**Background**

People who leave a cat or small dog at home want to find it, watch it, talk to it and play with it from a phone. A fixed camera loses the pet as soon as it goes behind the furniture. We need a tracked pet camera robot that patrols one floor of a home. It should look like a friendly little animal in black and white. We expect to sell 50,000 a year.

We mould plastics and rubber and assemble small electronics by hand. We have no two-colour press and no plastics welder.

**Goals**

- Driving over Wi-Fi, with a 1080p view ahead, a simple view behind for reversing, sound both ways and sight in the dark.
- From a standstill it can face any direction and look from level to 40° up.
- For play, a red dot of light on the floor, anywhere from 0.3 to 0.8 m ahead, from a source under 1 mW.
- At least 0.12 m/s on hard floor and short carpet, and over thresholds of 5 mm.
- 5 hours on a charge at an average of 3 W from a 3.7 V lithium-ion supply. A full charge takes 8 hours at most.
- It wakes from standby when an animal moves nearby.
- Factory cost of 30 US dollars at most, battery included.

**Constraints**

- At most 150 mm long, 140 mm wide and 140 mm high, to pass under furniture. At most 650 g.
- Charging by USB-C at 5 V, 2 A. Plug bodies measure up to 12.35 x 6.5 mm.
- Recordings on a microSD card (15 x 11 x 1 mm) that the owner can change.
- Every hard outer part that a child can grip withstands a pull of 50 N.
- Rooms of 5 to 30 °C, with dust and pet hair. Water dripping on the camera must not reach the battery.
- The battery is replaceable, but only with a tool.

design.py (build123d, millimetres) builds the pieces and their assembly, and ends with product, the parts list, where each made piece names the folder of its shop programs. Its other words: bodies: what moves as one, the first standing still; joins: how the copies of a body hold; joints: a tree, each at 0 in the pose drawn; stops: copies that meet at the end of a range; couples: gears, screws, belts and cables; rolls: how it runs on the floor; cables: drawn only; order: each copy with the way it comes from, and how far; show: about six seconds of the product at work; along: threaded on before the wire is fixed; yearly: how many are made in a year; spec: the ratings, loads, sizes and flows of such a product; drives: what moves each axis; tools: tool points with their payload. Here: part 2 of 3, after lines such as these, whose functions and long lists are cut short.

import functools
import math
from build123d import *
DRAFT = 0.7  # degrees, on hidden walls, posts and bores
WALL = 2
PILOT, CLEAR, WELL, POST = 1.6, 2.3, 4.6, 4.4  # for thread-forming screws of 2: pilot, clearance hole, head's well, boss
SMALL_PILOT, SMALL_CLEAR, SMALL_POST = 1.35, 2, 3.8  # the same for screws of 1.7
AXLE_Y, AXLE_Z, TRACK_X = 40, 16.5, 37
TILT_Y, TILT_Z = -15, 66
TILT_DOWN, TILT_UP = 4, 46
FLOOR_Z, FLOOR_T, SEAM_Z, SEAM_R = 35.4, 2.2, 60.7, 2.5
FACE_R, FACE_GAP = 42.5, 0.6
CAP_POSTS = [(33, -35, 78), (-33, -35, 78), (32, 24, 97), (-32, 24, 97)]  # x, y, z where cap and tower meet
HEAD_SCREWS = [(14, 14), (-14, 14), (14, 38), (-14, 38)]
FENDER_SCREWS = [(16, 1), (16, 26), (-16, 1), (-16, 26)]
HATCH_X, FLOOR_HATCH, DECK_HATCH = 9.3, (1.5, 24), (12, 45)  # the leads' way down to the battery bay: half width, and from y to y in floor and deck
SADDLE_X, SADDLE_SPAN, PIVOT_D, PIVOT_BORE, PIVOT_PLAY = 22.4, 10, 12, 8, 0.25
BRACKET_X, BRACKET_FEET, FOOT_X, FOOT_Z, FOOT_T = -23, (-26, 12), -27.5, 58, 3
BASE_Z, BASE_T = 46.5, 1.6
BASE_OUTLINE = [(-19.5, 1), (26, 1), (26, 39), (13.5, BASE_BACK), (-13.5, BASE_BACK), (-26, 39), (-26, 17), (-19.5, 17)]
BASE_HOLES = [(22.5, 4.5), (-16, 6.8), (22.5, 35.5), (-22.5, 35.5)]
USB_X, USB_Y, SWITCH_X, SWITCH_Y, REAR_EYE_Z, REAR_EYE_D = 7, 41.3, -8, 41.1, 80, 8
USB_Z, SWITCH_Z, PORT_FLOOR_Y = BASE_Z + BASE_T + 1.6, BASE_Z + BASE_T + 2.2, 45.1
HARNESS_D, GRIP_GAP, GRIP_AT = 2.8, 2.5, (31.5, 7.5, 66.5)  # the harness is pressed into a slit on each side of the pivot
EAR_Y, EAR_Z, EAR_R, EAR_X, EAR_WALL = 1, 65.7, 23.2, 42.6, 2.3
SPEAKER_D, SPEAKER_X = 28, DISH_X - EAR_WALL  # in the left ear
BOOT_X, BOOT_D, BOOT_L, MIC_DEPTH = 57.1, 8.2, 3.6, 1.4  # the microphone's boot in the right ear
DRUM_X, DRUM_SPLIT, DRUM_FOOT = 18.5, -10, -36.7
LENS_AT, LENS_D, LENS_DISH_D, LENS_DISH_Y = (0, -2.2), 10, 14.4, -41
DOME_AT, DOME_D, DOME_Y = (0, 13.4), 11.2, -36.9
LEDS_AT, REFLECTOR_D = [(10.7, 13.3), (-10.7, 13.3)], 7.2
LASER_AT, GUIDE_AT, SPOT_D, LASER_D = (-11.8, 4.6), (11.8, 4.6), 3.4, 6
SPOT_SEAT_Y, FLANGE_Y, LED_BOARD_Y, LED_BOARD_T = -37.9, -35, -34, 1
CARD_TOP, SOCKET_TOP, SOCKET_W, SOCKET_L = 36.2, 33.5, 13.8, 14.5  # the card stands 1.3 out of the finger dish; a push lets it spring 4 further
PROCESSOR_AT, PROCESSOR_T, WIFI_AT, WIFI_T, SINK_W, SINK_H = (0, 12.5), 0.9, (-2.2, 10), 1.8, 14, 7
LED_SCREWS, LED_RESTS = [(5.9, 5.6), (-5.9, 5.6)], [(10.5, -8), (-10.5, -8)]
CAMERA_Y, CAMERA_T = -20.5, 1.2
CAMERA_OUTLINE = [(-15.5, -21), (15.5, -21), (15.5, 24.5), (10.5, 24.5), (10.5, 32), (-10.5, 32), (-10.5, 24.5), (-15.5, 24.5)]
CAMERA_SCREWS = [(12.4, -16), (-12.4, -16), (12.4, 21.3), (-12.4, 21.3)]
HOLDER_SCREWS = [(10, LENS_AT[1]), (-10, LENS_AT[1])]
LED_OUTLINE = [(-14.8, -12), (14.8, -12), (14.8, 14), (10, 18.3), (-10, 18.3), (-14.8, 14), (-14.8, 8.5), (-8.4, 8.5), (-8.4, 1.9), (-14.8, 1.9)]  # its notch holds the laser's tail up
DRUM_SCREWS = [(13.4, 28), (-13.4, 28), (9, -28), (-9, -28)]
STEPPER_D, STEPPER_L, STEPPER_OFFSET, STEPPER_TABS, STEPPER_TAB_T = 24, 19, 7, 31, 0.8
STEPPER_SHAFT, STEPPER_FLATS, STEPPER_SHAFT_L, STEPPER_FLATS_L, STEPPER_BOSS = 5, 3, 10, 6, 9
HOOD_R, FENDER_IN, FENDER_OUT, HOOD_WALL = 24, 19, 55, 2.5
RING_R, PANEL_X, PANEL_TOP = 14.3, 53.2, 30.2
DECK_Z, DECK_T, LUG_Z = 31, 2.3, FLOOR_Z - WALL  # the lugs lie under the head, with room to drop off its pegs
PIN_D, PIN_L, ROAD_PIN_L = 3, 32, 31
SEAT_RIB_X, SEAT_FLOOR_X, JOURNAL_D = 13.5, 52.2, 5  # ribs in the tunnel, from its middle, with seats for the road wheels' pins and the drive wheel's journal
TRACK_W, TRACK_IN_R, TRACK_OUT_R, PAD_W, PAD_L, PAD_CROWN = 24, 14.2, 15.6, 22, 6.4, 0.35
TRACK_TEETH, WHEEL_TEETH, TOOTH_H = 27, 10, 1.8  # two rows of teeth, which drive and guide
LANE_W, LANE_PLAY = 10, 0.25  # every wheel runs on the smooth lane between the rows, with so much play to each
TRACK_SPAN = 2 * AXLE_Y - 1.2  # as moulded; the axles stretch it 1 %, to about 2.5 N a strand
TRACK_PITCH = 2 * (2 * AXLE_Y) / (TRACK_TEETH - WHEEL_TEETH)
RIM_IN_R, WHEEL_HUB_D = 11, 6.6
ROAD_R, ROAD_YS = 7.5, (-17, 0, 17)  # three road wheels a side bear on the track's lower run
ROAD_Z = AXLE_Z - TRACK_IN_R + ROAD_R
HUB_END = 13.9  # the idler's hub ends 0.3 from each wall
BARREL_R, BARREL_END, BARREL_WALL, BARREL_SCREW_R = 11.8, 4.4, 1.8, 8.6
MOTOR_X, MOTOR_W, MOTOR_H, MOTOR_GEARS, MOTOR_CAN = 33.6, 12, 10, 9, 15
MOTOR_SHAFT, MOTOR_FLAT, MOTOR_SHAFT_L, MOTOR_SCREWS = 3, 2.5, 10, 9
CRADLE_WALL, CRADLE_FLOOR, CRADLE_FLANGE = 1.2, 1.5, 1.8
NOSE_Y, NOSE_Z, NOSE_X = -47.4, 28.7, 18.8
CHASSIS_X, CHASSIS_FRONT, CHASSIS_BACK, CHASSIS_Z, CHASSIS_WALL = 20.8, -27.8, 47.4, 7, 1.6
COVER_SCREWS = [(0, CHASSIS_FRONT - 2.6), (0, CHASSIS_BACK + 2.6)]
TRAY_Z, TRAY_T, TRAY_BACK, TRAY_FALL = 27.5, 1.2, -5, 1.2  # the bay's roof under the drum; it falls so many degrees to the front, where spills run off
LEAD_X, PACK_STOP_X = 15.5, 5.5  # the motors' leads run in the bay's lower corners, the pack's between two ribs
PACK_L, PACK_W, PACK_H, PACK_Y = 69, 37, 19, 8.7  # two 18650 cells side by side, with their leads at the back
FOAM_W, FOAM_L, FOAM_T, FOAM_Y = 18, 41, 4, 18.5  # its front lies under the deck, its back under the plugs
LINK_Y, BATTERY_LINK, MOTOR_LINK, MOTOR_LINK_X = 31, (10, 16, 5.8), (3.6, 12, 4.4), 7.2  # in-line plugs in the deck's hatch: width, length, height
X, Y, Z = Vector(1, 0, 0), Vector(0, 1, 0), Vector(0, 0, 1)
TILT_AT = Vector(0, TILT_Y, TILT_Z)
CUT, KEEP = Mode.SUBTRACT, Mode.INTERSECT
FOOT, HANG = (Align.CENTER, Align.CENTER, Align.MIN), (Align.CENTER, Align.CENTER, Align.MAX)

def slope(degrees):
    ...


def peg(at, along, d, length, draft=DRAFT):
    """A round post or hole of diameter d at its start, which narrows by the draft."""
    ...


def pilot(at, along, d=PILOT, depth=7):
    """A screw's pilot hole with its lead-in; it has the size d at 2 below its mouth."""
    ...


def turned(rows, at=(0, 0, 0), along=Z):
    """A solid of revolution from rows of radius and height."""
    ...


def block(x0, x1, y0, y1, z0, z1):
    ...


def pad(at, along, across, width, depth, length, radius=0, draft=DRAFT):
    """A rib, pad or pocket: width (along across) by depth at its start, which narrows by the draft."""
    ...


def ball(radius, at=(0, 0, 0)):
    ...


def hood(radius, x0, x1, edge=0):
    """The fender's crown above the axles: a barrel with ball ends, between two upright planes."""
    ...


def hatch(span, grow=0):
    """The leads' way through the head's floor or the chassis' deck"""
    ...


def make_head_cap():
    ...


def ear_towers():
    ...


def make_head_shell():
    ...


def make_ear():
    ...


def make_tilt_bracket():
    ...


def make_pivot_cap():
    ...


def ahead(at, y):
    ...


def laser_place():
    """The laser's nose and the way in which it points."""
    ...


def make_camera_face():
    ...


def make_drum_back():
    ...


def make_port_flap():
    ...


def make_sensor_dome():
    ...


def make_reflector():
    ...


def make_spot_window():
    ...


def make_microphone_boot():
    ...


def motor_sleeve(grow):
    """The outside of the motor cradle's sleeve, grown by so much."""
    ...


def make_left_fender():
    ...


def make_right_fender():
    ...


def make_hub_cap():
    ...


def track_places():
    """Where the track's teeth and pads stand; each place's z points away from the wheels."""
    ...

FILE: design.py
def make_track():  # drawn unstretched, and moulded as it lies; the band is so thin that its moulded bends take only 0.004 N m to straighten; a ring would take none
    with BuildPart() as tread:
        with BuildSketch(Plane.XZ):
            with BuildLine():
                crown = ThreePointArc((-PAD_W / 2, AXLE_Z - PAD_CROWN), (0, AXLE_Z), (PAD_W / 2, AXLE_Z - PAD_CROWN))
                Polyline(crown @ 1, (PAD_W / 2 + 0.8, TRACK_OUT_R - 0.8), (-PAD_W / 2 - 0.8, TRACK_OUT_R - 0.8), crown @ 0)
            make_face()
        extrude(amount=PAD_L, both=True)
        add(pad((0, 0, TRACK_OUT_R - 1), Z, X, TRACK_W + 5, PAD_L + 1, 3, 0, 20), mode=KEEP)
        first, last = LANE_W / 2 + LANE_PLAY - 0.1, TRACK_W / 2 - 0.5
        teeth = [pad((way * (first + last) / 2, 0, TRACK_IN_R + 0.4), -Z, X, last - first, 3.3, TOOTH_H + 0.4, 0, 15) for way in (1, -1)]
    with BuildPart() as track:
        with BuildSketch(Plane.YZ):
            SlotCenterToCenter(TRACK_SPAN, 2 * TRACK_OUT_R)
        extrude(amount=TRACK_W / 2, both=True)
        chamfer(track.edges().filter_by(Axis.X, reverse=True), 0.5)
        with BuildSketch(Plane.YZ):
            SlotCenterToCenter(TRACK_SPAN, 2 * TRACK_IN_R)
        extrude(amount=TRACK_W, both=True, mode=CUT)
        add([place * solid for place in track_places() for solid in (tread.part, *teeth)])
    return track.part


def wheel_rim():
    """The rim, about x from the track's middle. Its pockets are open to each end, and the land between them guides the track both ways"""
    end, floor = TRACK_W / 2, TRACK_IN_R - TOOTH_H - 0.1
    with BuildPart() as rim:
        edge = TRACK_IN_R - end * slope(0.55)
        add(turned([(edge - 0.4, -end), (edge, 0.4 - end), (TRACK_IN_R, 0), (edge, end - 0.4), (edge - 0.4, end)], along=X))
        for way in (1, -1):
            sections = [[(way * x, side * (half + more), -r + more) for side, half, r in ((1, 1.15, floor), (1, 2.1, floor + 2.6), (-1, 2.1, floor + 2.6), (-1, 1.15, floor))] for x, more in ((LANE_W / 2, 0), (end + 1, 0.13))]
            pocket = Solid.make_loft([Wire.make_polygon(points) for points in sections], ruled=True)
            add([Rot(360 / WHEEL_TEETH * k, 0, 0) * pocket for k in range(WHEEL_TEETH)], mode=CUT)
    return rim.part


def wheel_pocket(x, way, hub):
    """The room between hub and rim from the web at x outward, parted by six ribs"""
    ribs = [Rot(60 * k, 0, 0) * pad((x, 0, 0), way, Z, 2 * TRACK_IN_R, 1.4, 9, 0, DRAFT) for k in range(3)]
    return peg((x, 0, 0), way, 2 * RIM_IN_R, 16, -1).cut(peg((x, 0, 0), way, WHEEL_HUB_D, hub, 1), *ribs)


def hub_nose(way, end):
    return peg((way * WALL, 0, 0), X * way, WHEEL_HUB_D - 0.4, end - WALL, 1)


def make_drive_wheel():
    shaft_end, shoulder, tip = MOTOR_X + MOTOR_SHAFT_L - TRACK_X, SEAT_RIB_X - 0.5, SEAT_FLOOR_X - TRACK_X
    with BuildPart() as wheel:
        add(wheel_rim())
        add(peg((0, 0, 0), -X, 2 * RIM_IN_R, 15, -1), mode=CUT)
        add(wheel_pocket(WALL, X, 10), mode=CUT)
        add(hub_nose(1, shoulder))
        add(turned([(JOURNAL_D / 2, shoulder), (JOURNAL_D / 2, tip - 0.3), (JOURNAL_D / 2 - 0.3, tip)], along=X))
        with BuildSketch(Plane.YZ):  # D bore for the N20's shaft, a sliding fit; the flat drives, and the wheel floats 0.2 between the shaft's end and the fender
            Circle(MOTOR_SHAFT / 2 + 0.04)
            with Locations((0, MOTOR_FLAT - MOTOR_SHAFT / 2 + 0.03)):
                Rectangle(2 * MOTOR_SHAFT, MOTOR_SHAFT, align=(Align.CENTER, Align.MIN), mode=CUT)
        extrude(amount=shaft_end, mode=CUT)
        add(turned([(MOTOR_SHAFT / 2 + 1.3, -0.1), (0.9, 1.6)], along=X), mode=CUT)
        add(peg((shaft_end + 1.2, 0, 0), X, 2.4, 9, -DRAFT), mode=CUT)
    return wheel.part


def pin_bore(end):
    """A wheel's running bore on its pin, narrowest in the middle, with a lead-in at each end."""
    bore = PIN_D / 2 + 0.1
    return turned([(bore + 0.6, -end - 0.1), (bore + 0.13, 0.4 - end), (bore, 0), (bore + 0.13, end - 0.4), (bore + 0.6, end + 0.1)], along=X)


def make_idler():
    with BuildPart() as idler:
        add(wheel_rim())
        add([wheel_pocket(way * WALL / 2, X * way, TRACK_W / 2) for way in (1, -1)], mode=CUT)
        add([hub_nose(way, HUB_END) for way in (1, -1)])
        add(pin_bore(HUB_END), mode=CUT)
    return idler.part


def make_road_wheel():
    end, half, hub = SEAT_RIB_X - 0.25, LANE_W / 2, PIN_D / 2 + 1.5
    with BuildPart() as wheel:
        with BuildSketch():
            Polygon((0, 0), (end, 0), (end, hub - 0.2), (0.8, hub), (0.8, ROAD_R - 1.7), (half, ROAD_R - 1.6), (half, ROAD_R - 0.45), (half - 0.4, ROAD_R - 0.05), (0, ROAD_R), align=None)
            mirror(about=Plane.YZ)
        revolve(axis=Axis.X)
        add(pin_bore(end), mode=CUT)
    return wheel.part


def make_road_wheel_pin():  # pushed in from the fender's inner side, where the chassis then traps it
    with BuildPart() as pin:
        Cylinder(PIN_D / 2, ROAD_PIN_L, align=FOOT)
        chamfer(pin.edges().filter_by(GeomType.CIRCLE), 0.3)
    return pin.part


def motor_pocket(grow=0):
    """The socket for the N20's 12 x 10 gearbox and can."""
    return pad((MOTOR_X, 0, 0), -X, Y, MOTOR_W + 0.2 + grow, MOTOR_H + 0.2 + grow, 20, 0, -0.55)


def make_motor_cradle():
    with BuildPart() as cradle:
        add(motor_sleeve(0))
        with BuildSketch(Plane.YZ.offset(FENDER_IN)):
            Circle(BARREL_R - BARREL_WALL - 0.15)
            with Locations((0, BARREL_SCREW_R + 1), (0, -BARREL_SCREW_R - 1)):
                SlotCenterToCenter(2, CLEAR, rotation=90, mode=CUT)
        extrude(amount=-CRADLE_FLANGE)
        add(motor_pocket(), mode=CUT)
        with BuildSketch(Plane.YZ.offset(MOTOR_X)):
            Circle(2.1)
            with Locations((MOTOR_SCREWS / 2, 0), (-MOTOR_SCREWS / 2, 0)):
                Circle(0.9)
        extrude(amount=CRADLE_FLOOR, mode=CUT)
    return cradle.part


def make_motor_cover():
    seat, length = FENDER_IN - CRADLE_FLANGE, FENDER_IN - BARREL_END
    places = [Vector(0, 0, up * BARREL_SCREW_R) for up in (1, -1)]
    tubes = [peg(at + X * seat, -X, 6.4, length, -0.55) for at in places]
    with BuildPart() as cover:
        add(peg((FENDER_IN, 0, 0), -X, 2 * BARREL_R, length, 0.55))
        fillet(cover.edges().sort_by(Axis.X)[0], 0.4)
        add(peg((FENDER_IN, 0, 0), -X, 2 * (BARREL_R - BARREL_WALL), length - BARREL_WALL, 0.55).cut(*tubes), mode=CUT)
        add([peg(at + X * (seat - 2.6), -X, 4.05, 12, -0.55) for at in places], mode=CUT)
        add([peg(at, X, CLEAR, FENDER_IN, 0) for at in places], mode=CUT)
        add([Rot(up * 45, 0, 0) * pad((FENDER_IN - 5.5, BARREL_R - 1, 0), X, Y, 3.4, 2.4, 6, 0, -2) for up in (1, -1)], mode=CUT)  # notches for the lead
    return cover.part


def bay(wall=0):
    """The battery bay's outside or, with a wall, the room in it, open to the floor"""
    low, top = CHASSIS_Z - bool(wall), DECK_Z - wall * DECK_T / CHASSIS_WALL if wall else FLOOR_Z - 0.2
    return pad((0, (CHASSIS_FRONT + CHASSIS_BACK) / 2, low), Z, X, 2 * (CHASSIS_X - wall), CHASSIS_BACK - CHASSIS_FRONT - 2 * wall, top - low, 2.6 - wall, 0.55)


def chassis_wells(grow=0):
    return [peg((x, y, FLOOR_Z - WALL + grow), -Z, WELL + 2 * grow, 6, -1) for x, y in HEAD_SCREWS]


def drip_tray(grow=0):
    """The room over the bay's roof in which the drum swings; it is open to the front."""
    edge, inside = Location((0, CHASSIS_FRONT, TRAY_Z - grow), (TRAY_FALL, 0, 0)), CHASSIS_FRONT + CHASSIS_WALL + 0.3
    mouth = pad((0, (TRAY_BACK - 32) / 2, TRAY_Z - 2), Z, X, 2 * (NOSE_X - CHASSIS_WALL + grow) - 0.6, 30 + TRAY_BACK + 2 * grow, 14, 0, -0.55)
    tray = pad((0, (inside + TRAY_BACK) / 2, TRAY_Z - 2), Z, X, 2 * (CHASSIS_X - CHASSIS_WALL - 0.3 + grow), TRAY_BACK - inside + 2 * grow, 14, 1, -0.55)
    swing = (ball(FACE_R + FACE_GAP + grow, TILT_AT) & block(-30, 30, -60, TRAY_BACK - 2 + grow, 20, 40)).solid()
    return [(room & (edge * block(-40, 40, -40, 40, 0, 20))).solid() for room in (mouth, tray, swing)]


def lead_notches(grow=0):
    """At the foot of the bay's front wall; the motors' leads are laid in, and the cover closes them."""
    return [pad((side * LEAD_X, CHASSIS_FRONT + 0.8, CHASSIS_Z - 1), Z, X, 3 + 2 * grow, 3.4, 3 + grow, 0, 5) for side in (1, -1)]


def make_chassis():
    top = FLOOR_Z - 0.2
    roof = pad((0, TRAY_BACK + CHASSIS_WALL - 20, TRAY_Z - TRAY_T), Z, X, 60, 40, 6, 0, -1)
    stops = [pad((side * PACK_STOP_X, PACK_Y + PACK_L / 2 + 2.1, CHASSIS_Z + 3), Z, X, 1, 3.2, 22, 0, -0.55) for side in (1, -1)]  # keep the pack off its leads
    with BuildPart() as chassis:
        add(bay())
        add(pad((0, CHASSIS_BACK - CHASSIS_WALL - 50.4, DECK_Z), Z, X, 60, 100, 9, 0, -1), mode=CUT)
        add(bay(CHASSIS_WALL).cut(roof, *stops), mode=CUT)
        with BuildPart(mode=Mode.PRIVATE) as nose:
            depth = CHASSIS_FRONT + 1 - NOSE_Y
            add(pad((0, NOSE_Y + depth / 2, 22), Z, X, 2 * NOSE_X + 0.1, depth + 0.1, top - 22, 0, 0.55))
            arch = hood(HOOD_R + 0.25, FENDER_IN - 0.3, FENDER_OUT)
            add(pad((0, NOSE_Y + 0.85, 22), Z, X, 2 * (FENDER_IN + 8), 1.8, top - 22, 0, 0.55).cut(arch, arch.mirror(Plane.YZ)))  # the front plate reaches out to both fenders
            add(pad((0, NOSE_Y + depth / 2 + WALL, top + 1), -Z, X, 2 * (NOSE_X - CHASSIS_WALL), depth, top - 18, 0, 0.55), mode=CUT)
            add(peg((-25, -AXLE_Y, AXLE_Z), X, 2 * (NOSE_Z - AXLE_Z), 50, 0), mode=CUT)
            add(block(-25, 25, -60, -AXLE_Y - 0.5, 0, NOSE_Z), mode=CUT)
        add(nose.part)
        add(drip_tray() + lead_notches(), mode=CUT)
        add([peg((x, y, FLOOR_Z), -Z, WELL + 2.8, FLOOR_Z - DECK_Z + 0.5, -1) for x, y in HEAD_SCREWS])
        add(chassis_wells(), mode=CUT)
        add([peg((x, y, DECK_Z), Z, CLEAR, 6, 0) for x, y in HEAD_SCREWS], mode=CUT)
        add([hatch(DECK_HATCH), *[peg((x, y, DECK_Z - 4), Z, WELL, 6, 0) for x, y in FENDER_SCREWS]], mode=CUT)  # room for the plugs, ways for the driver
        add([pad((x, y - math.copysign(0.9, y), CHASSIS_Z + WALL), Z, X, POST, POST + 1.8, 7, POST / 2 - 0.3, 1) for x, y in COVER_SCREWS])  # they stand on the cover's lugs
        add([pilot((x, y, CHASSIS_Z + WALL), Z, depth=5.5) for x, y in COVER_SCREWS], mode=CUT)
    return chassis.part


def make_battery_cover():
    middle, length = (CHASSIS_FRONT + CHASSIS_BACK) / 2, CHASSIS_BACK - CHASSIS_FRONT
    with BuildPart() as cover:
        with BuildSketch():
            with Locations((0, middle)):
                RectangleRounded(2 * CHASSIS_X, length, 2.6)
                Rectangle(WELL + 3, COVER_SCREWS[1][1] - COVER_SCREWS[0][1] + 0.6)
        extrude(amount=-WALL)
        chamfer(cover.edges().group_by(Axis.Z)[0], 0.4)
        with Locations(*COVER_SCREWS):
            Cylinder(WELL / 2, 3 * WALL, mode=CUT)  # room for the heads
        add([pad((x, y, 0), Z, X, WELL + 2.4, 4.8, WALL, 1) for x, y in COVER_SCREWS])  # raised lugs, which keep the heads higher than a threshold
        with Locations(*COVER_SCREWS):
            Cylinder(CLEAR / 2, 3 * WALL, mode=CUT)
        for side in (1, -1):  # ribs that centre the cover in the bay
            add([pad((side * (CHASSIS_X - CHASSIS_WALL - 0.9), y, 0), Z, X, 1.4, 14, 2.2, 0, 8) for y in (middle - 22, middle + 22)])
    return cover.part


def make_battery_pad():
    with BuildPart() as foam:
        with BuildSketch():
            RectangleRounded(FOAM_W, FOAM_L, 2)
        extrude(amount=FOAM_T)  # the deck squeezes it by a third
    return foam.part


# ---- Boards, bare, with the underside on z = 0
def board(outline, thickness, holes, slots=()):
    with BuildPart() as laminate:
        with BuildSketch() as shape:
            Polygon(*outline, align=None)
            fillet(shape.vertices(), 1)
            for x, y, d in holes:
                with Locations((x, y)):
                    Circle(d / 2, mode=CUT)
            for at in slots:
                with Locations(at):
                    SlotOverall(1.2, 0.6, rotation=90, mode=CUT)
        extrude(amount=thickness)
    return laminate.part


SWITCH_HOLES = [(SWITCH_X + x, SWITCH_Y, d) for x, d in ((-4.1, 1.5), (-2, 0.9), (0, 0.9), (2, 0.9), (4.1, 1.5))]
USB_LEGS = [(x, y) for x in (-4.32, 4.32) for y in (-3, 0.8)]
LENS_HOLE = 12.6
# Keyed sockets for the cables: x, y on the base board, the camera board and the LED board
BATTERY_PLUG, MOTOR_PLUGS = (0, 13.5), [(4.4, 6), (-4.4, 6)]  # on its underside, over the hatch
STEPPER_PLUG, SPEAKER_PLUG, MIC_PLUG, HARNESS_PLUG, REAR_PLUG = (-21.5, 24), (21.5, 11.5), (15, 5), (21.5, 23), (-13.5, 33.5)
CAMERA_PLUG, RIBBON_PLUG, LASER_PLUG, ANTENNA_PLUG = (0, -2.2), (0, 22.5), (-11.8, 13), (-12, 6.5)
LED_PLUG = (0, 14)


def make_base_board():
    return board(BASE_OUTLINE, BASE_T, [(*at, CLEAR) for at in BASE_HOLES] + SWITCH_HOLES, [(USB_X + x, USB_Y + y) for x, y in USB_LEGS])


def make_camera_board():
    return board(CAMERA_OUTLINE, CAMERA_T, [(*at, SMALL_CLEAR) for at in CAMERA_SCREWS + HOLDER_SCREWS])


def make_led_board():
    return board(LED_OUTLINE, LED_BOARD_T, [(*at, SMALL_CLEAR) for at in LED_SCREWS] + [(*LENS_AT, LENS_HOLE)])


# ---- Bought parts
def screw(d, length, head, height, point):
    with BuildPart() as body:
        with BuildSketch(Plane.XZ):
            Polygon((0, -length), (point[0], -length), (d / 2, point[1] - length), (d / 2, 0), (head / 2, 0), (head / 2, 0.52 * height), (0.34 * head, height), (0, height), align=None)
        revolve(axis=Axis.Z)
        with Locations((0, 0, height)):
            Box(0.5 * head, 0.12 * head, height, mode=CUT)
            Box(0.12 * head, 0.5 * head, height, mode=CUT)
    return body.part


def make_tapping_screw(d, length):
    return screw(d, length, 1.9 * d, 0.83 * d, (0.1 * d, 0.8 * d))


def make_motor_screw():
    return screw(1.6, 3, 3.2, 1.3, (0.6, 0.2))


def make_idler_pin():
    with BuildPart() as pin:
        Cylinder(PIN_D / 2, PIN_L, align=FOOT)
        chamfer(pin.edges().filter_by(GeomType.CIRCLE), 0.3)
    return pin.part


def make_drive_motor():
    end = -MOTOR_GEARS - MOTOR_CAN
    with BuildPart() as motor:
        Box(MOTOR_W, MOTOR_H, 1.5, align=HANG)  # front plate
        with Locations((0, 0, 1 - MOTOR_GEARS)):
            Box(MOTOR_W, MOTOR_H, 1, align=HANG)
        with Locations((MOTOR_W / 2 - 1.1, 1.1 - MOTOR_H / 2, -0.5), (1.1 - MOTOR_W / 2, MOTOR_H / 2 - 1.1, -0.5)):
            Cylinder(1, MOTOR_GEARS - 1, align=HANG)  # posts between the plates
        with Locations((-1.8, -1.8, 0.8 - MOTOR_GEARS)):
            Cylinder(2.9, 3.2, align=FOOT)  # a middle gear
        Cylinder(2, 0.8, align=FOOT)
        Cylinder(MOTOR_SHAFT / 2 + 0.03, 4, mode=CUT)
        with Locations((-MOTOR_SCREWS / 2, 0, 0), (MOTOR_SCREWS / 2, 0, 0)):
            Cylinder(0.8, 4, mode=CUT)
        with BuildSketch(Plane.XY.offset(-MOTOR_GEARS)):
            Circle(MOTOR_W / 2)
            Rectangle(MOTOR_W + 1, MOTOR_H, mode=KEEP)
        extrude(amount=-MOTOR_CAN)
        with Locations((0, 0, end)):
            Cylinder(2.5, 1, align=HANG)  # rear bearing
        with Locations((-4, 0, end), (4, 0, end)):
            Box(0.4, 1.8, 3, align=HANG)  # terminals
    return motor.part


def make_drive_shaft():
    with BuildPart() as shaft:
        with Locations((0, 0, -4.5)):
            Cylinder(MOTOR_SHAFT / 2, MOTOR_SHAFT_L + 4.5, align=FOOT)
        chamfer(shaft.edges().sort_by(Axis.Z)[-1], 0.25)
        with Locations((0, MOTOR_FLAT - MOTOR_SHAFT / 2, 1)):
            Box(MOTOR_SHAFT, MOTOR_SHAFT, MOTOR_SHAFT_L, align=(Align.CENTER, Align.MIN, Align.MIN), mode=CUT)
        with BuildSketch(Plane.XY.offset(-4.5)):
            Circle(3.3)
            with PolarLocations(3.5, 22):
                Rectangle(0.9, 0.5)  # teeth of the last gear
        extrude(amount=2.8)
    return shaft.part


def make_tilt_motor():
    with BuildPart() as motor:
        with Locations((STEPPER_OFFSET, 0)):
            Cylinder(STEPPER_D / 2, STEPPER_L, align=HANG)
        fillet(motor.edges().group_by(Axis.Z)[0], 0.8)
        with BuildSketch():
            with Locations((STEPPER_OFFSET, 0)):
                SlotCenterToCenter(STEPPER_TABS, 6, rotation=90)
                with GridLocations(1, STEPPER_TABS, 1, 2):
                    Circle(1.25, mode=CUT)
        extrude(amount=-STEPPER_TAB_T)
        with Locations((STEPPER_OFFSET + STEPPER_D / 2, 0, -1.5)):
            Box(6, 12, STEPPER_L - 3, align=HANG)  # cover of the five leads
        Cylinder(STEPPER_BOSS / 2, 1.5, align=FOOT)
        Cylinder(STEPPER_SHAFT / 2 + 0.05, 12, mode=CUT)  # the shaft's bearing
    return motor.part


def make_tilt_shaft():
    with BuildPart() as shaft:
        with Locations((0, 0, STEPPER_SHAFT_L)):
            Cylinder(STEPPER_SHAFT / 2, STEPPER_SHAFT_L + 5.5, align=HANG)
            with GridLocations(STEPPER_FLATS + 2, 1, 2, 1):
                Box(2, STEPPER_SHAFT, STEPPER_FLATS_L, align=HANG, mode=CUT)
    return shaft.part


def make_battery_pack():
    with BuildPart() as pack:
        with BuildSketch(Plane.XZ):
            SlotOverall(PACK_W, PACK_H)
        extrude(amount=PACK_L / 2, both=True)
        fillet(pack.edges().filter_by(Axis.Y, reverse=True), 1)
    return pack.part


def make_speaker():
    with BuildPart() as speaker:
        with BuildSketch(Plane.XZ):  # gasket, basket and magnet behind, cone and dome in front
            Polygon((0, -5), (6.75, -5), (6.75, -3.1), (11.4, -3.1), (11.7, -1.1), (SPEAKER_D / 2, -1.1), (SPEAKER_D / 2, 0), (12, 0), (12, -0.4), (9.3, -0.4), (4.9, -1.7), (2.5, -0.8), (0, -0.5), align=None)
        revolve(axis=Axis.Z)
        with Locations((0, -9, -3.1)):
            Box(5, 3.6, 0.8, align=HANG)  # terminals
    return speaker.part


def make_microphone():
    with BuildPart() as capsule:
        Cylinder(2, 1.5, align=HANG)
        with Locations((-0.85, 0, -1.5), (0.85, 0, -1.5)):
            Cylinder(0.45, 0.2, align=HANG)
    return capsule.part


def make_lens_holder():
    with BuildPart() as holder:
        with BuildSketch():
            RectangleRounded(15, 15, 1)
            SlotCenterToCenter(2 * HOLDER_SCREWS[0][0], 4)
        extrude(amount=4.5)
        Cylinder(7, 10.5, align=FOOT)
        Box(12.6, 12.6, 3, align=FOOT, mode=CUT)
        Cylinder(6, 11, align=FOOT, mode=CUT)
        with Locations(*[(x, 0) for x, _ in HOLDER_SCREWS]):
            Cylinder(SMALL_PILOT / 2, 5, align=FOOT, mode=CUT)
    return holder.part


LENS_TOP = CAMERA_Y - LENS_DISH_Y + 0.2


def make_lens_barrel():
    with BuildPart() as barrel:
        add(turned([(6, 5), (6, LENS_TOP - 4), (LENS_D / 2, LENS_TOP - 3.5), (LENS_D / 2, LENS_TOP)]))
        with Locations((0, 0, LENS_TOP - 1.5)):
            Cylinder(LENS_D / 2 - 0.3, 2, align=FOOT, mode=CUT)
        Cylinder(2, 2 * LENS_TOP, mode=CUT)
    return barrel.part


def make_lens_glass():
    radius = LENS_D / 2 - 0.3
    with BuildPart() as glass:
        with BuildSketch(Plane.XZ):
            with BuildLine():
                Polyline((0, LENS_TOP + 0.3), (0, LENS_TOP - 1.5), (radius, LENS_TOP - 1.5), (radius, LENS_TOP - 0.3), (radius - 0.6, LENS_TOP - 0.3), (2.4, LENS_TOP - 0.6))
                TangentArc((0, LENS_TOP + 0.3), (2.4, LENS_TOP - 0.6), tangent=(1, 0))
            make_face()
        revolve(axis=Axis.Z)
    return glass.part


def make_flood_led():
    with BuildPart() as led:
        Box(3.5, 3.5, 0.7, align=FOOT)
        Cylinder(1.7, 3.8, align=FOOT)
        fillet(led.edges().sort_by(Axis.Z)[-1], 1.2)
    return led.part


def make_motion_sensor():
    with BuildPart() as can:
        Cylinder(4.55, 0.4, align=FOOT)
        Cylinder(4.1, 4.4, align=FOOT)
        with Locations((0, 0, 4.4)):
            Box(4, 3, 0.4, mode=CUT)
    return can.part


def make_laser_module():
    with BuildPart() as laser:
        Cylinder(LASER_D / 2, 10, align=HANG)
        chamfer(laser.edges().filter_by(GeomType.CIRCLE), 0.3)
        Cylinder(1.2, 2, mode=CUT)
    return laser.part


def make_rear_camera():
    with BuildPart() as camera:
        Cylinder(REAR_EYE_D / 2, 2.4, align=FOOT)
        with Locations((0, 0, 2.4)):
            Cylinder(2, 0.8, mode=CUT)
        Box(10, 10, 4, align=HANG)
        with Locations((0, 0, -4)):
            Box(15, 15, 1.2, align=HANG)
    return camera.part


def make_antenna():
    with BuildPart() as film:
        with BuildSketch():
            RectangleRounded(7, 22, 1)
        extrude(amount=0.3)
    return film.part


def make_memory_card():
    with BuildPart() as card:
        with BuildSketch():  # microSD, 15 x 11; the finger edge lies at y = 0
            Polygon((-5.5, -15), (4.2, -15), (4.2, -9.8), (5.5, -8.5), (5.5, 0), (-5.5, 0), align=None)
        extrude(amount=0.8)
    return card.part


def make_card_socket():
    with BuildPart() as socket:
        Box(SOCKET_W, SOCKET_L, 1.7, align=(Align.CENTER, Align.MAX, Align.MIN))
        with Locations((0, 0, 0.35)):
            Box(11.1, 2 * (15 - CARD_TOP + SOCKET_TOP), 0.85, align=FOOT, mode=CUT)
    return socket.part


def make_video_processor():
    with BuildPart() as chip:
        Box(8, 8, PROCESSOR_T, align=FOOT)
    return chip.part


def make_wifi_module():
    with BuildPart() as module:
        Box(12, 12, 0.6, align=FOOT)
        Box(11, 11, WIFI_T, align=FOOT)  # shield
    return module.part


def make_heat_sink():
    with BuildPart() as sink:
        Box(SINK_W, SINK_W, 1.5, align=FOOT)
        with GridLocations((SINK_W - 0.8) / 5, 1, 6, 1):
            Box(0.8, SINK_W, SINK_H, align=FOOT)  # the fins stand upright in the drum
    return sink.part

def make_link(width, length, height):
    """A keyed plug in its in-line socket."""
    with BuildPart() as link:
        with Locations((0, -length / 6, 0)):
            Box(width, 2 * length / 3, height, align=FOOT)
        with Locations((0, length / 3, 0.5)):
            Box(width - 0.8, length / 3, height - 1.4, align=FOOT)
            Box(1, length / 3, height - 0.7, align=FOOT)  # key
    return link.part


def make_usb_socket():
    with BuildPart() as socket:
        with BuildSketch(Plane.XZ.offset(-3.7)):  # USB-C: mouth 8.34 x 2.56
            with Locations((0, 1.6)):
                RectangleRounded(8.94, 3.2, 1.4)
        extrude(amount=7.2)
        with Locations(*[(x, y, 1.6) for x, y in USB_LEGS]):
            Box(0.3, 0.8, 2.6, align=HANG)
        with BuildSketch(Plane.XZ.offset(-3.7)):
            with Locations((0, 1.6)):
                RectangleRounded(8.34, 2.56, 1.2)
                Rectangle(6.7, 0.7, mode=CUT)
        extrude(amount=6.2, mode=CUT)
    return socket.part


def make_switch_body():
    with BuildPart() as body:
        Box(8.6, 4.5, 4.4, align=FOOT)
        with Locations((0, 2.25, 2.2)):
            Box(4.2, 2, 1.7, mode=CUT)
        for x, _, d in SWITCH_HOLES:
            with Locations((x - SWITCH_X, 0)):
                Box(0.3, d - 0.4, 3, align=HANG)
    return body.part


def make_switch_lever():
    with BuildPart() as lever:
        with Locations((-1, 1.3, 2.2)):
            Box(2, 4.95, 1.5, align=(Align.CENTER, Align.MIN, Align.CENTER))
    return lever.part


# ---- Places
def facing(at, way, across=None):
    """The place at a point, with its z along way."""
    return Plane(Vector(at), x_dir=across or (Y if abs(way.X) > 0.5 else X), z_dir=way).location


def in_drum(at, y, way=-Y):
    return facing(TILT_AT + ahead(at, y), way)


SIDES = (1, -1)
HERE, DRUM, BASE_TOP = Location(), Location(TILT_AT), BASE_Z + BASE_T
FRONT_AXLE = [Location((0, -AXLE_Y, AXLE_Z), (0, turn, 0)) for turn in (0, 180)]
MOTORS = [facing((side * MOTOR_X, -AXLE_Y, AXLE_Z), X * side, Y * side) for side in SIDES]
MESH = 360 / WHEEL_TEETH * (AXLE_Y / TRACK_PITCH % 1)  # the wheels stand turned by so much, tooth in pocket
STEPPER = facing(TILT_AT + X * BRACKET_X, X)
PACK_Z, PACK_TOP, PACK_END = CHASSIS_Z + PACK_H / 2, CHASSIS_Z + PACK_H, PACK_Y + PACK_L / 2
FOAM_TOP, LINK_Z = PACK_TOP + FOAM_T, FLOOR_Z - BATTERY_LINK[2]  # the head's floor presses the battery's plug into the foam
LASER_NOSE, LASER_WAY = laser_place()
ANTENNA_Y = -14.5
ANTENNA = facing(TILT_AT + Vector(WALL - DRUM_X + (DRUM_SPLIT + 1 - ANTENNA_Y) * slope(DRAFT), ANTENNA_Y, 12), Vector(1, slope(DRAFT), 0), Vector(-slope(DRAFT), 1, 0))
REAR_EYE = facing((0, 44.85, REAR_EYE_Z), Y)

if __name__ == "__main__":
    ear, reflector, spot, led = make_ear(), make_reflector(), make_spot_window(), make_flood_led()
    track, wheel, idler, pin, hub_cap = make_track(), make_drive_wheel(), make_idler(), make_idler_pin(), make_hub_cap()
    road_wheel, road_pin, sink, motor_link = make_road_wheel(), make_road_wheel_pin(), make_heat_sink(), make_link(*MOTOR_LINK)
    cradle, motor_cover, motor, shaft = make_motor_cradle(), make_motor_cover(), make_drive_motor(), make_drive_shaft()
    short, long, barrel_screw = (make_tapping_screw(2, length) for length in (6, 8, 10))
    small, tab_screw, motor_screw = make_tapping_screw(1.7, 5), make_tapping_screw(2, 5), make_motor_screw()
    assembly = Compound(children=[
        HERE * make_chassis(),  # Chassis-1
        HERE * make_left_fender(),  # Left fender-1
        HERE * make_right_fender(),  # Right fender-1
        *[Location((side * TRACK_X, 0, AXLE_Z)) * track for side in SIDES],  # Track
        *[Location((side * TRACK_X, -AXLE_Y, AXLE_Z), (MESH, 0, 90 - 90 * side)) * wheel for side in SIDES],  # Drive wheel
        *[Location((side * TRACK_X, AXLE_Y, AXLE_Z), (-MESH, 0, 0)) * idler for side in SIDES],  # Idler
        *[facing((side * PANEL_X, AXLE_Y, AXLE_Z), -X * side) * pin for side in SIDES],  # Idler pin
        *[Location((side * TRACK_X, y, ROAD_Z)) * road_wheel for side in SIDES for y in ROAD_YS],  # Road wheel
        *[facing((side * SEAT_FLOOR_X, y, ROAD_Z), -X * side) * road_pin for side in SIDES for y in ROAD_YS],  # Road wheel pin
        *[facing((side * PANEL_X, AXLE_Y, AXLE_Z), X * side) * hub_cap for side in SIDES],  # Hub cap
        *[place * cradle for place in FRONT_AXLE],  # Motor cradle
        *[place * motor_cover for place in FRONT_AXLE],  # Motor cover
        *[place * motor for place in MOTORS],  # Drive motor
        *[place * Rot(0, 0, side * MESH) * shaft for place, side in zip(MOTORS, SIDES)],  # Drive shaft
        *[place * Location((x * MOTOR_SCREWS / 2, 0, CRADLE_FLOOR)) * motor_screw for place in MOTORS for x in SIDES],  # Motor screw
        *[facing((side * (FENDER_IN - CRADLE_FLANGE - 2.6), -AXLE_Y, AXLE_Z + up * BARREL_SCREW_R), -X * side) * barrel_screw for side in SIDES for up in SIDES],  # Barrel screw
        *[facing((x, y, LUG_Z), -Z) * short for x, y in FENDER_SCREWS],  # Fender screw
        Location((0, PACK_Y, PACK_Z)) * make_battery_pack(),  # Battery pack-1
        Location((0, FOAM_Y, PACK_TOP)) * make_battery_pad(),  # Battery pad-1
        Location((0, LINK_Y, LINK_Z)) * make_link(*BATTERY_LINK),  # Battery plug-1
        *[Location((side * MOTOR_LINK_X, LINK_Y, FOAM_TOP)) * motor_link for side in SIDES],  # Motor plug
        Location((0, 0, CHASSIS_Z)) * make_battery_cover(),  # Battery cover-1
        *[facing((x, y, CHASSIS_Z), -Z) * short for x, y in COVER_SCREWS],  # Cover screw
        HERE * make_head_shell(),  # Head shell-1
        HERE * make_head_cap(),  # Head cap-1
        *[facing((x, y, FLOOR_Z - WALL), -Z) * long for x, y in HEAD_SCREWS],  # Head screw
        *[facing((x, y, z - WALL), -Z) * long for x, y, z in CAP_POSTS],  # Cap screw
        *[Location((0, EAR_Y, EAR_Z), (0, 0, 90 - 90 * side)) * ear for side in SIDES],  # Ear
        *[facing((x, y, z - WALL), -Z) * short for x, y, z in ear_towers()],  # Ear screw
        facing((SPEAKER_X, EAR_Y, EAR_Z), X, Z) * make_speaker(),  # Speaker-1
        facing((-BOOT_X, EAR_Y, EAR_Z), -X) * make_microphone_boot(),  # Microphone boot-1
        facing((MIC_DEPTH - BOOT_X, EAR_Y, EAR_Z), -X, Z) * make_microphone(),  # Microphone-1
        REAR_EYE * make_rear_camera(),  # Rear camera-1
        Location((0, 0, BASE_Z)) * make_base_board(),  # Base board-1
        Location((USB_X, USB_Y, BASE_TOP)) * make_usb_socket(),  # USB socket-1
        Location((SWITCH_X, SWITCH_Y, BASE_TOP)) * make_switch_body(),  # Power switch-1
        Location((SWITCH_X, SWITCH_Y, BASE_TOP)) * make_switch_lever(),  # Switch lever-1
        *[Location((x, y, BASE_TOP)) * short for x, y in BASE_HOLES],  # Base board screw
        DRUM * make_tilt_bracket(),  # Tilt bracket-1
        STEPPER * make_tilt_motor(),  # Tilt motor-1
        STEPPER * make_tilt_shaft(),  # Tilt shaft-1
        *[facing(TILT_AT + Vector(BRACKET_X - STEPPER_TAB_T, STEPPER_OFFSET, up * STEPPER_TABS / 2), -X) * tab_screw for up in SIDES],  # Stepper screw
        *[Location((FOOT_X, y, FOOT_Z + FOOT_T)) * long for y in BRACKET_FEET],  # Bracket screw
        Location(TILT_AT + X * SADDLE_X) * make_pivot_cap(),  # Pivot cap-1
        *[Location((SADDLE_X, TILT_Y + side * SADDLE_SPAN, TILT_Z + WALL)) * short for side in SIDES],  # Pivot screw
        DRUM * make_camera_face(),  # Camera face-1
        DRUM * make_drum_back(),  # Drum back-1
        *[in_drum(at, DRUM_SPLIT + 2.5, Y) * long for at in DRUM_SCREWS],  # Drum screw
        DRUM * make_port_flap(),  # Port flap-1
        in_drum(DOME_AT, LED_BOARD_Y) * make_sensor_dome(),  # Sensor dome-1
        *[in_drum(at, LED_BOARD_Y) * reflector for at in LEDS_AT],  # Reflector
        in_drum(LASER_AT, SPOT_SEAT_Y) * spot,  # Laser window-1
        in_drum(GUIDE_AT, SPOT_SEAT_Y) * spot,  # Light guide-1
        facing(TILT_AT + LASER_NOSE, LASER_WAY) * make_laser_module(),  # Laser module-1
        in_drum((0, 0), LED_BOARD_Y + LED_BOARD_T) * make_led_board(),  # LED board-1
        *[in_drum(at, LED_BOARD_Y) * led for at in LEDS_AT],  # Flood LED
        in_drum(DOME_AT, LED_BOARD_Y) * make_motion_sensor(),  # Motion sensor-1
        *[in_drum(at, LED_BOARD_Y + LED_BOARD_T, Y) * small for at in LED_SCREWS],  # LED board screw
        in_drum((0, 0), CAMERA_Y + CAMERA_T) * make_camera_board(),  # Camera board-1
        *[in_drum(at, CAMERA_Y + CAMERA_T, Y) * small for at in CAMERA_SCREWS],  # Camera board screw
        in_drum(PROCESSOR_AT, CAMERA_Y) * make_video_processor(),  # Video processor-1
        in_drum(WIFI_AT, CAMERA_Y + CAMERA_T, Y) * make_wifi_module(),  # Wi-Fi module-1
        *[place * sink for place in (in_drum(PROCESSOR_AT, CAMERA_Y - PROCESSOR_T), in_drum(WIFI_AT, CAMERA_Y + CAMERA_T + WIFI_T, Y))],  # Heat sink
        in_drum(LENS_AT, CAMERA_Y) * make_lens_holder(),  # Lens holder-1
        *[in_drum(at, CAMERA_Y + CAMERA_T, Y) * small for at in HOLDER_SCREWS],  # Holder screw
        in_drum(LENS_AT, CAMERA_Y) * make_lens_barrel(),  # Lens barrel-1
        in_drum(LENS_AT, CAMERA_Y) * make_lens_glass(),  # Lens glass-1
        facing(TILT_AT + ahead((0, SOCKET_TOP), CAMERA_Y + CAMERA_T), Y, -X) * make_card_socket(),  # Card socket-1
        facing(TILT_AT + ahead((0, CARD_TOP), CAMERA_Y + CAMERA_T + 0.35), Y, -X) * make_memory_card(),  # Memory card-1
        ANTENNA * make_antenna(),  # Antenna-1
    ])


def made(folder, material, finish):
    return {"folder": folder, "material": material, "finish": finish}


def bought(name, material, finish, grams, **more):
    return {"bought": name, "material": material, "finish": finish, "grams": grams, **more}


def copies(name, count):
    return [f"{name}-{k + 1}" for k in range(count)]


def put(names, way, travel):
    return {"put": [names] if isinstance(names, str) else names, "from": list(way), "travel": travel}


def track_unit(k, side, name):
    """One side's running gear goes together as a unit. The drive wheel's journal centres it for the motor's shaft, which slides in while
    the track is still slack and can be turned by hand to find the flat; the idler's pin goes in last and draws the track taut."""
    out, two, three = X * side, (2 * k - 1, 2 * k), range(3 * k - 2, 3 * k + 1)
    return [
        {"group": f"{name} motor", "steps": [{"put": [f"Motor cradle-{k}"]}, put([f"Drive motor-{k}", f"Drive shaft-{k}"], -out, 35), put([f"Motor screw-{n}" for n in two], out, 8)]},
        {"group": f"{name} wheels", "steps": [{"put": [f"Drive wheel-{k}", f"Idler-{k}", *[f"Road wheel-{n}" for n in three]]}, {"put": [f"Track-{k}"], "in_place": "wound"}]},
        {"group": f"{name} unit", "steps": [
            {"put": [f"{name.capitalize()} fender-1"]}, put(f"@{name} wheels", -Z, 40), put([f"Road wheel pin-{n}" for n in three], -out, 35),
            put(f"@{name} motor", -out, 32), put(f"Motor cover-{k}", -out, 20), put([f"Barrel screw-{n}" for n in two], -out, 25), put(f"Idler pin-{k}", out, 40), put(f"Hub cap-{k}", out, 8)]},
    ]


def fixed(x, y, z, way):
    return "frame", (x, y, z), way


def tilting(x, y, z, way):
    """A cable's point in the drum, measured from the tilt axis."""
    return "camera", TILT_AT + Vector(x, y, z), way


def plugged(plug, height=5.5):
    """A cable's last stretch, straight down into a socket on the base board."""
    return [fixed(*plug, BASE_TOP + h, -Z) for h in (height, 1)]


def plugged_below(plug, height):
    return [fixed(*plug, BASE_Z - h, Z) for h in (height, 1)]


def wires(d, colours, row, *points):
    """A cable for each colour, side by side along one way; at its end they stand along row, which has the length of their pitch."""
    colours, side, places = colours.split(), row, []
    for body, at, way in reversed(points):
        way = Vector(way).normalized()
        side = (side - way * side.dot(way)).normalized() * (d + 0.05 if len(places) > 1 else row.length)
        places.insert(0, (body, Vector(at), side, way))
    return [{"d": d, "finish": f"{colour} plastic", "through": [[body, list(at + side * (k - (len(colours) - 1) / 2)), list(way)] for body, at, side, way in places]} for k, colour in enumerate(colours)]


def motor_leads(side, plug):
    """From the motor's terminals through the barrel's lower notch, along the bay's corner and up behind the pack to the in-line plug; from there to the base board."""
    half, z = MOTOR_LINK[1] / 2, FOAM_TOP + MOTOR_LINK[2] / 2
    way = [(9.8, -34.4, 11.8, 1, 0.6, -0.15), (15.2, -32, 8.6, 0.45, 1, -0.5), (LEAD_X, CHASSIS_FRONT, 7.9, 0, 1, 0), (LEAD_X, 39, 7.9, 0, 1, 0), (LEAD_X, PACK_END + 1.2, 12.5, 0, 0, 1),
           (LEAD_X, PACK_END + 1.2, 20, 0, 0, 1), (10.5, PACK_END + 0.6, 25.6, -1, -0.3, 0.6), (MOTOR_LINK_X, PACK_END - 1, 29.4, 0, -0.5, 1), (MOTOR_LINK_X, LINK_Y + half, z, 0, -1, 0)]
    pair = wires(0.8, "red black", X * 1.25, *[fixed(side * x, y, z, (side * dx, dy, dz)) for x, y, z, dx, dy, dz in way])
    pair.sort(key=lambda lead: lead["through"][0][1][1])
    for lead, y, lean in zip(pair, (-4, 4), (0.6, 0)):
        lead["through"].insert(0, ["frame", [side * 7.4, y - AXLE_Y, AXLE_Z - 0.9], [0, lean, -math.sqrt(1 - lean**2)]])
    tail = [fixed(side * MOTOR_LINK_X, LINK_Y - half, z, -Y), fixed(side * 6.5, 13, 33.6, (-side * 0.1, -1, 0.15)), *plugged_below(plug, 7.5)]
    return pair + wires(0.8, "red black", X * 1.25, *tail)


def battery_leads():
    """22 AWG, from the pack's rear end to the in-line plug, and from there to the base board."""
    half, z = BATTERY_LINK[1] / 2, LINK_Z + BATTERY_LINK[2] / 2
    pack = [fixed(0, PACK_END + 0.7, PACK_Z + 3, (0, 0.1, 1)), fixed(0, PACK_END + 1.2, PACK_TOP - 1.5, Z), fixed(0, LINK_Y + half, z, -Y)]
    return [lead for way in (pack, [fixed(0, LINK_Y - half, z, -Y), *plugged_below(BATTERY_PLUG, 10)]) for lead in wires(1.3, "yellow black red", X * 2.5, *way)]


WHITE, GREY, BLACK = "#f2f2f2 plastic", "#c4c5c7 plastic", "#151516 plastic"
GEARMOTOR, STEPPER_NAME = "micro metal gear motor N20, 3 V, 100 rpm", "geared stepper motor 24BYJ48, 5 V, 1:64, 0.03 N m"
LENS, SWITCH = "board lens M12 x 0.5, 3.6 mm, F2.0", "right-angle slide switch SK12D07, SPDT, 2 mm travel"
IN_DRUM = ["Camera face-1", "Drum back-1", "Port flap-1", "Sensor dome-1", "Laser window-1", "Light guide-1", "Laser module-1", "LED board-1", "Motion sensor-1", "Camera board-1",
           "Lens holder-1", "Lens barrel-1", "Lens glass-1", "Card socket-1", "Memory card-1", "Antenna-1", "Tilt shaft-1", *copies("Reflector", 2), *copies("Flood LED", 2), *copies("Drum screw", 4),
           *copies("LED board screw", 2), *copies("Camera board screw", 4), *copies("Holder screw", 2), "Video processor-1", "Wi-Fi module-1", *copies("Heat sink", 2)]
ROAD_WHEELS = [(f"{name} road wheel {n + 1}", k, 3 * k - 2 + n, [side * TRACK_X, y, ROAD_Z]) for k, name, side in ((1, "left", 1), (2, "right", -1)) for n, y in enumerate(ROAD_YS)]

product = {
    "name": "Tracked pet camera robot",
    "yearly": 50000,
    "pieces": {
        "Head cap": made("head_cap", "ABS", "#1d1d1f plastic"),
        "Head shell": made("head_shell", "ABS", WHITE),
        "Ear": made("ear", "ABS", WHITE),
        "Tilt bracket": made("tilt_bracket", "ABS", BLACK),
        "Pivot cap": made("pivot_cap", "acetal (POM)", WHITE),
        "Camera face": made("camera_face", "ABS", BLACK),
        "Drum back": made("drum_back", "ABS", BLACK),
        "Port flap": made("port_flap", "TPE", "#1b1b1c rubber"),
        "Sensor dome": made("sensor_dome", "HDPE", "#0c0c0d plastic"),
        "Reflector": made("reflector", "ABS", "chrome"),
        "Laser window": made("spot_window", "acrylic", "#d81010 plastic"),
        "Light guide": made("spot_window", "acrylic", "#fafafa plastic"),
        "Microphone boot": made("microphone_boot", "silicone", "black rubber"),
        "Left fender": made("left_fender", "ABS", WHITE),
        "Right fender": made("right_fender", "ABS", WHITE),
        "Hub cap": made("hub_cap", "ABS", WHITE),
        "Track": made("track", "rubber NR", "black rubber"),  # it keeps its stretch, where a TPE would take a set
        "Drive wheel": made("drive_wheel", "acetal (POM)", BLACK),
        "Idler": made("idler", "acetal (POM)", BLACK),
        "Road wheel": made("road_wheel", "acetal (POM)", BLACK),
        "Road wheel pin": made("road_wheel_pin", "stainless steel 304", "stainless steel"),
        "Motor cradle": made("motor_cradle", "ABS", GREY),
        "Motor cover": made("motor_cover", "ABS", GREY),
        "Chassis": made("chassis", "ABS", GREY),
        "Battery cover": made("battery_cover", "ABS", GREY),
        "Battery pad": made("battery_pad", "foam", "black foam"),
        "Base board": made("base_board", "FR4", "green"),
        "Camera board": made("camera_board", "FR4", "black"),
        "LED board": made("led_board", "FR4", "black"),
        "Drive motor": bought(GEARMOTOR, "steel", "zinc steel", 8.5, threads=[{"male": False, "d": 1.6, "pitch": 0.35, "from": [x * MOTOR_SCREWS / 2, 0, 0], "to": [x * MOTOR_SCREWS / 2, 0, -1.5]} for x in SIDES]),
        "Drive shaft": bought(GEARMOTOR, "steel", "steel", 1.5),
        "Tilt motor": bought(STEPPER_NAME, "steel", "zinc steel", 29),
        "Tilt shaft": bought(STEPPER_NAME, "brass", "brass", 2),
        "Battery pack": bought("lithium-ion battery pack 3.7 V 5200 mAh, two 18650 cells with protection board and thermistor", "lithium-ion cells", "#2a62c9 plastic", 98),
        "Battery plug": bought("in-line plug and socket XH, 3 ways, 3 A", "PA6", "white plastic", 0.8),
        "Motor plug": bought("in-line plug and socket 1.25 mm, 2 ways, 1 A", "PA6", "white plastic", 0.15),
        "Video processor": bought("1080p video processor chip, QFN-68, 0.6 W", "epoxy", "black plastic", 0.2),
        "Wi-Fi module": bought("SDIO Wi-Fi module 12 x 12 with keep-alive, 0.5 W", "FR4", "steel", 0.6),
        "Heat sink": bought("aluminium heat sink 14 x 14 x 7 with thermal tape", "aluminium", "aluminium", 1.8),
        "Speaker": bought("small loudspeaker 28 x 5, 8 ohm, 1 W", "steel", "dark grey paint", 5.5),
        "Microphone": bought("electret microphone 4015, -42 dB", "aluminium", "aluminium", 0.05),
        "Lens holder": bought("board lens holder M12 x 0.5, holes 20 apart", "PC", "black plastic", 1, threads=[{"male": False, "d": 12, "pitch": 0.5, "from": [0, 0, 10.5], "to": [0, 0, 3]}]),
        "Lens barrel": bought(LENS, "aluminium", "black plastic", 4, threads=[{"male": True, "d": 12, "pitch": 0.5, "from": [0, 0, 5], "to": [0, 0, LENS_TOP - 4]}]),
        "Lens glass": bought(LENS, "glass", "#5b3fc0 paint", 0.5),
        "Flood LED": bought("white LED 3535 with lens, 3 V 60 mA", "epoxy", "#ffe81a plastic", 0.05),
        "Motion sensor": bought("digital passive infrared sensor, surface mount, 3.3 V", "steel", "steel", 0.8),
        "Laser module": bought("red laser module 6 x 10, 650 nm, 3 V 20 mA, power-controlled, under 1 mW", "brass", "brass", 1.5),
        "Rear camera": bought("USB camera module 15 x 15 with lens, 5 V 0.4 W", "PC", "black plastic", 2),
        "Antenna": bought("adhesive film antenna 2.4 GHz, 22 x 7", "PET", "black plastic", 0.2),
        "Memory card": bought("microSD card 32 GB", "epoxy", "black plastic", 0.25),
        "Card socket": bought("microSD socket, push-push, surface mount", "stainless steel", "steel", 0.5),
        "USB socket": bought("USB-C socket, 6 pins, with four legs, 5 V 3 A", "stainless steel", "steel", 0.6),
        "Power switch": bought(SWITCH, "zinc steel", "zinc steel", 0.37),
        "Switch lever": bought(SWITCH, "acetal (POM)", "black plastic", 0.04),
        "Idler pin": {"bought": "ISO2338 3x32"},
        "Motor screw": {"bought": "ISO7045 M1.6x3"},  # with a thread-locking patch
        "Barrel screw": {"bought": "TAPPING 2x10"},
        "Stepper screw": {"bought": "TAPPING 2x5"},
        **{f"{name} screw": {"bought": "TAPPING 2x8"} for name in ("Head", "Cap", "Drum", "Bracket")},
        **{f"{name} screw": {"bought": "TAPPING 2x6"} for name in ("Fender", "Cover", "Ear", "Base board", "Pivot")},
        **{f"{name} screw": {"bought": "TAPPING 1.7x5"} for name in ("LED board", "Camera board", "Holder")},
    },
    "bodies": {
        "frame": ["Chassis-1"],
        "left drive wheel": ["Drive wheel-1", "Drive shaft-1"],
        "right drive wheel": ["Drive wheel-2", "Drive shaft-2"],
        "left idler": ["Idler-1"],
        "right idler": ["Idler-2"],
        **{name: [f"Road wheel-{n}"] for name, _, n, _ in ROAD_WHEELS},
        "camera": IN_DRUM,
        "lever": ["Switch lever-1"],
    },
    "joins": [
        ["Hub cap-1", "Left fender-1", "glue"], ["Hub cap-2", "Right fender-1", "glue"],  # on adhesive discs, which aren't drawn; the pin, pushed from inside, lifts them off
        ["Battery pad-1", "Battery pack-1", "glue"],
        *[[name, "Battery pad-1", "rests"] for name in ("Battery plug-1", "Motor plug-1", "Motor plug-2")],
        ["Video processor-1", "Camera board-1", "solder"], ["Wi-Fi module-1", "Camera board-1", "solder"],
        ["Heat sink-1", "Video processor-1", "glue"], ["Heat sink-2", "Wi-Fi module-1", "glue"],  # 1.4 W leave the board at about 0.03 W/K, so that it runs near 70 C in a room of 25
        ["Speaker-1", "Ear-1", "glue"], ["Rear camera-1", "Head shell-1", "glue"],
        ["USB socket-1", "Base board-1", "solder"], ["Power switch-1", "Base board-1", "solder"],
        ["Tilt shaft-1", "Drum back-1", "press"],
        ["Port flap-1", "Camera face-1", "press"],
        ["Laser module-1", "Camera face-1", "glue"], ["Light guide-1", "Camera face-1", "glue"], ["Antenna-1", "Camera face-1", "glue"],
        ["Microphone boot-1", "Ear-2", "press"], ["Microphone-1", "Microphone boot-1", "press"],  # each 0.4 tight
        *[[name, "LED board-1", "solder"] for name in ("Flood LED-1", "Flood LED-2", "Motion sensor-1")],
        ["Card socket-1", "Camera board-1", "solder"], ["Lens glass-1", "Lens barrel-1", "glue"], ["Lens barrel-1", "Lens holder-1", "glue"],  # a drop on its thread locks the lens once it is focused
    ],
    "joints": [
        *[{"name": f"{name} drive", "type": "hinge", "on": "frame", "moves": f"{name} drive wheel", "at": [side * TRACK_X, -AXLE_Y, AXLE_Z], "axis": [1, 0, 0]} for name, side in (("left", 1), ("right", -1))],
        *[{"name": f"{name} idler", "type": "hinge", "on": "frame", "moves": f"{name} idler", "at": [side * TRACK_X, AXLE_Y, AXLE_Z], "axis": [1, 0, 0]} for name, side in (("left", 1), ("right", -1))],
        *[{"name": name, "type": "hinge", "on": "frame", "moves": name, "at": at, "axis": [1, 0, 0]} for name, _, _, at in ROAD_WHEELS],
        {"name": "tilt", "type": "hinge", "on": "frame", "moves": "camera", "at": list(TILT_AT), "axis": [-1, 0, 0], "range": [-TILT_DOWN, TILT_UP]},
        {"name": "power", "type": "slide", "on": "frame", "moves": "lever", "at": [SWITCH_X, SWITCH_Y, SWITCH_Z], "axis": [1, 0, 0], "range": [0, 2]},
    ],
    "stops": [{"joint": "tilt", "at": at, "between": ["Drum back-1", "Tilt bracket-1"]} for at in (-TILT_DOWN, TILT_UP)] + [{"joint": "power", "at": at, "between": ["Switch lever-1", "Power switch-1"]} for at in (0, 2)],
    "couples": [{"follows": f"{name} idler", "drive": f"{name} drive", "between": [f"Idler-{k}", f"Drive wheel-{k}"], "belt": f"Track-{k}"} for k, name in ((1, "left"), (2, "right"))]
    + [{"follows": name, "drive": f"{name.split()[0]} drive", "between": [f"Road wheel-{n}", f"Drive wheel-{k}"], "belt": f"Track-{k}"} for name, k, n, _ in ROAD_WHEELS],
    # Turning on the spot asks about 0.025 N m of each track motor, and the tracks slip at about 0.035; the driver's current limit holds a jammed motor to 0.06 N m and 1 W
    "drives": [
        *[{"joint": f"{name} drive", "by": [f"Drive motor-{k}", f"Drive shaft-{k}"], "rated": 0.03, "peak": 0.06, "speed": 600} for k, name in ((1, "left"), (2, "right"))],
        {"joint": "tilt", "by": ["Tilt motor-1", "Tilt shaft-1"], "rated": 0.03, "peak": 0.03, "speed": 30},
    ],
    "tools": [{"on": "Lens barrel-1", "at": list(TILT_AT + ahead(LENS_AT, LENS_DISH_Y)), "payload_kg": 0}],
    "rolls": {"along": [0, -1, 0], "wheels": [["left drive", "Drive wheel-1"], ["right drive", "Drive wheel-2"]]},
    # Rails: VBUS, 5 V 2 A from the USB-C socket; it charges the pack at 0.8 A and feeds the robot past it, so that the charge ends.
    # Battery, 3.7 V, 2.7 A at the peak, on 3 A plugs and a 3 A fuse. The power switch's FET cuts the robot from both.
    # 5 V 1 A from the step-up converter, for stepper, rear camera and drum; the controller, on 2.8 V, cuts it when the pack is down to 3.3 V.
    # On the camera board 3.3 V stays on for the Wi-Fi module, which switches 1.2, 3.3, 1.8 and 2.8 V for the rest when the motion sensor or the phone calls; standby takes about 3 mA.
    # Track motors: a bridge each of the DRV8847, pulsed to 3 V and limited to 0.45 A, by the motor leads. Tilt stepper: ULN2003, 0.2 A, by its five wires.
    # The harness takes 5 V, serial commands, USB and sound through the hollow pivot. Speaker, microphone and rear camera reach it through the base board.
    # Its plugs are wired in reverse, pin 1 to pin 10; the ribbon's pin 1 to pin 1.
    # Flood LEDs, motion sensor and light sensor: the ribbon. Laser and antenna: a lead each to the camera board.
    # Ribbon and laser lead lie in a loop each, so that they are plugged in while the camera board stands outside the face.
    # There are no brakes, encoders or fans; the power switch cuts all drives
    # Each lead meets its board in a keyed plug, which isn't drawn
    "cables": [
        *battery_leads(), *motor_leads(1, MOTOR_PLUGS[0]), *motor_leads(-1, MOTOR_PLUGS[1]),
        *wires(HARNESS_D, "black", Y, tilting(0, CAMERA_Y + CAMERA_T + 1, CAMERA_PLUG[1], Y), tilting(0, -11, CAMERA_PLUG[1], Y), tilting(9, 0, 0, X), tilting(13, 0, 0, X), fixed(26, TILT_Y, TILT_Z, X),
               fixed(35, -6, TILT_Z, Y), fixed(*GRIP_AT, Y), fixed(25, 19, 63, (-0.6, 0.8, -0.7)), *plugged(HARNESS_PLUG)),  # ten cores in a sleeve
        *wires(0.8, "blue pink yellow orange red", Y * 1.25, fixed(-32, 7, TILT_Z, Y), fixed(-27, 18, 64.5, (0.8, 0.8, -0.35)), *plugged(STEPPER_PLUG)),
        *wires(0.8, "red black", Y * 1.25, fixed(SPEAKER_X - 3.9, EAR_Y + 9, EAR_Z, (-1, 0, -0.3)), fixed(28, 11.3, 58.6, (-1, 0, -0.15)), *plugged(SPEAKER_PLUG, 4.5)),
        *wires(0.6, "red black", X, fixed(MIC_DEPTH + 1.7 - BOOT_X, EAR_Y, EAR_Z, X), fixed(-45, 9.5, 68.5, (0.6, 1, 0.25)), fixed(-27, 17.6, 71.5, X), fixed(4, 11, 64, (1, -0.5, -0.4)), *plugged(MIC_PLUG)),
        *wires(0.7, "red white green black", X * 1.25, fixed(0, 39.6, REAR_EYE_Z - 4, -Y), fixed(-6, 31, 70, (-0.6, -0.2, -1)), *plugged(REAR_PLUG)),
        *wires(0.6, "red black white yellow green", X, tilting(0, CAMERA_Y - 1, RIBBON_PLUG[1], -Y), tilting(0, -25.5, RIBBON_PLUG[1], -Y), tilting(0, -27.5, 24.5, Z), tilting(0, -25.5, 26.5, Y),
               tilting(0, -24, 26.5, Y), tilting(0, -22, 28.5, Z), tilting(0, -24, 30.5, -Y), tilting(0, -25.4, 29.9, (0, -1, -1)), tilting(0, -31, 23, (0, -0.3, -1)), tilting(0, -31.6, 17, -Z), tilting(0, -31.6, LED_PLUG[1], -Z)),
        *wires(0.6, "red blue", X, tilting(*(LASER_NOSE - LASER_WAY * 10), -LASER_WAY), tilting(-12, -24, 4.7, (-0.2, 0, -1)), tilting(-14, -27, -7, -Z), tilting(-14, -25, -9, Y), tilting(-14, -23, -7, Z),
               tilting(LASER_PLUG[0], -22, 10.5, Z), tilting(LASER_PLUG[0], -22, LASER_PLUG[1], Z)),
        *wires(0.8, "black", X, tilting(ANTENNA_PLUG[0], -18, ANTENNA_PLUG[1], (0, 0.3, 1)), tilting(-15.7, ANTENNA_Y, 17, Z)),  # coaxial
    ],
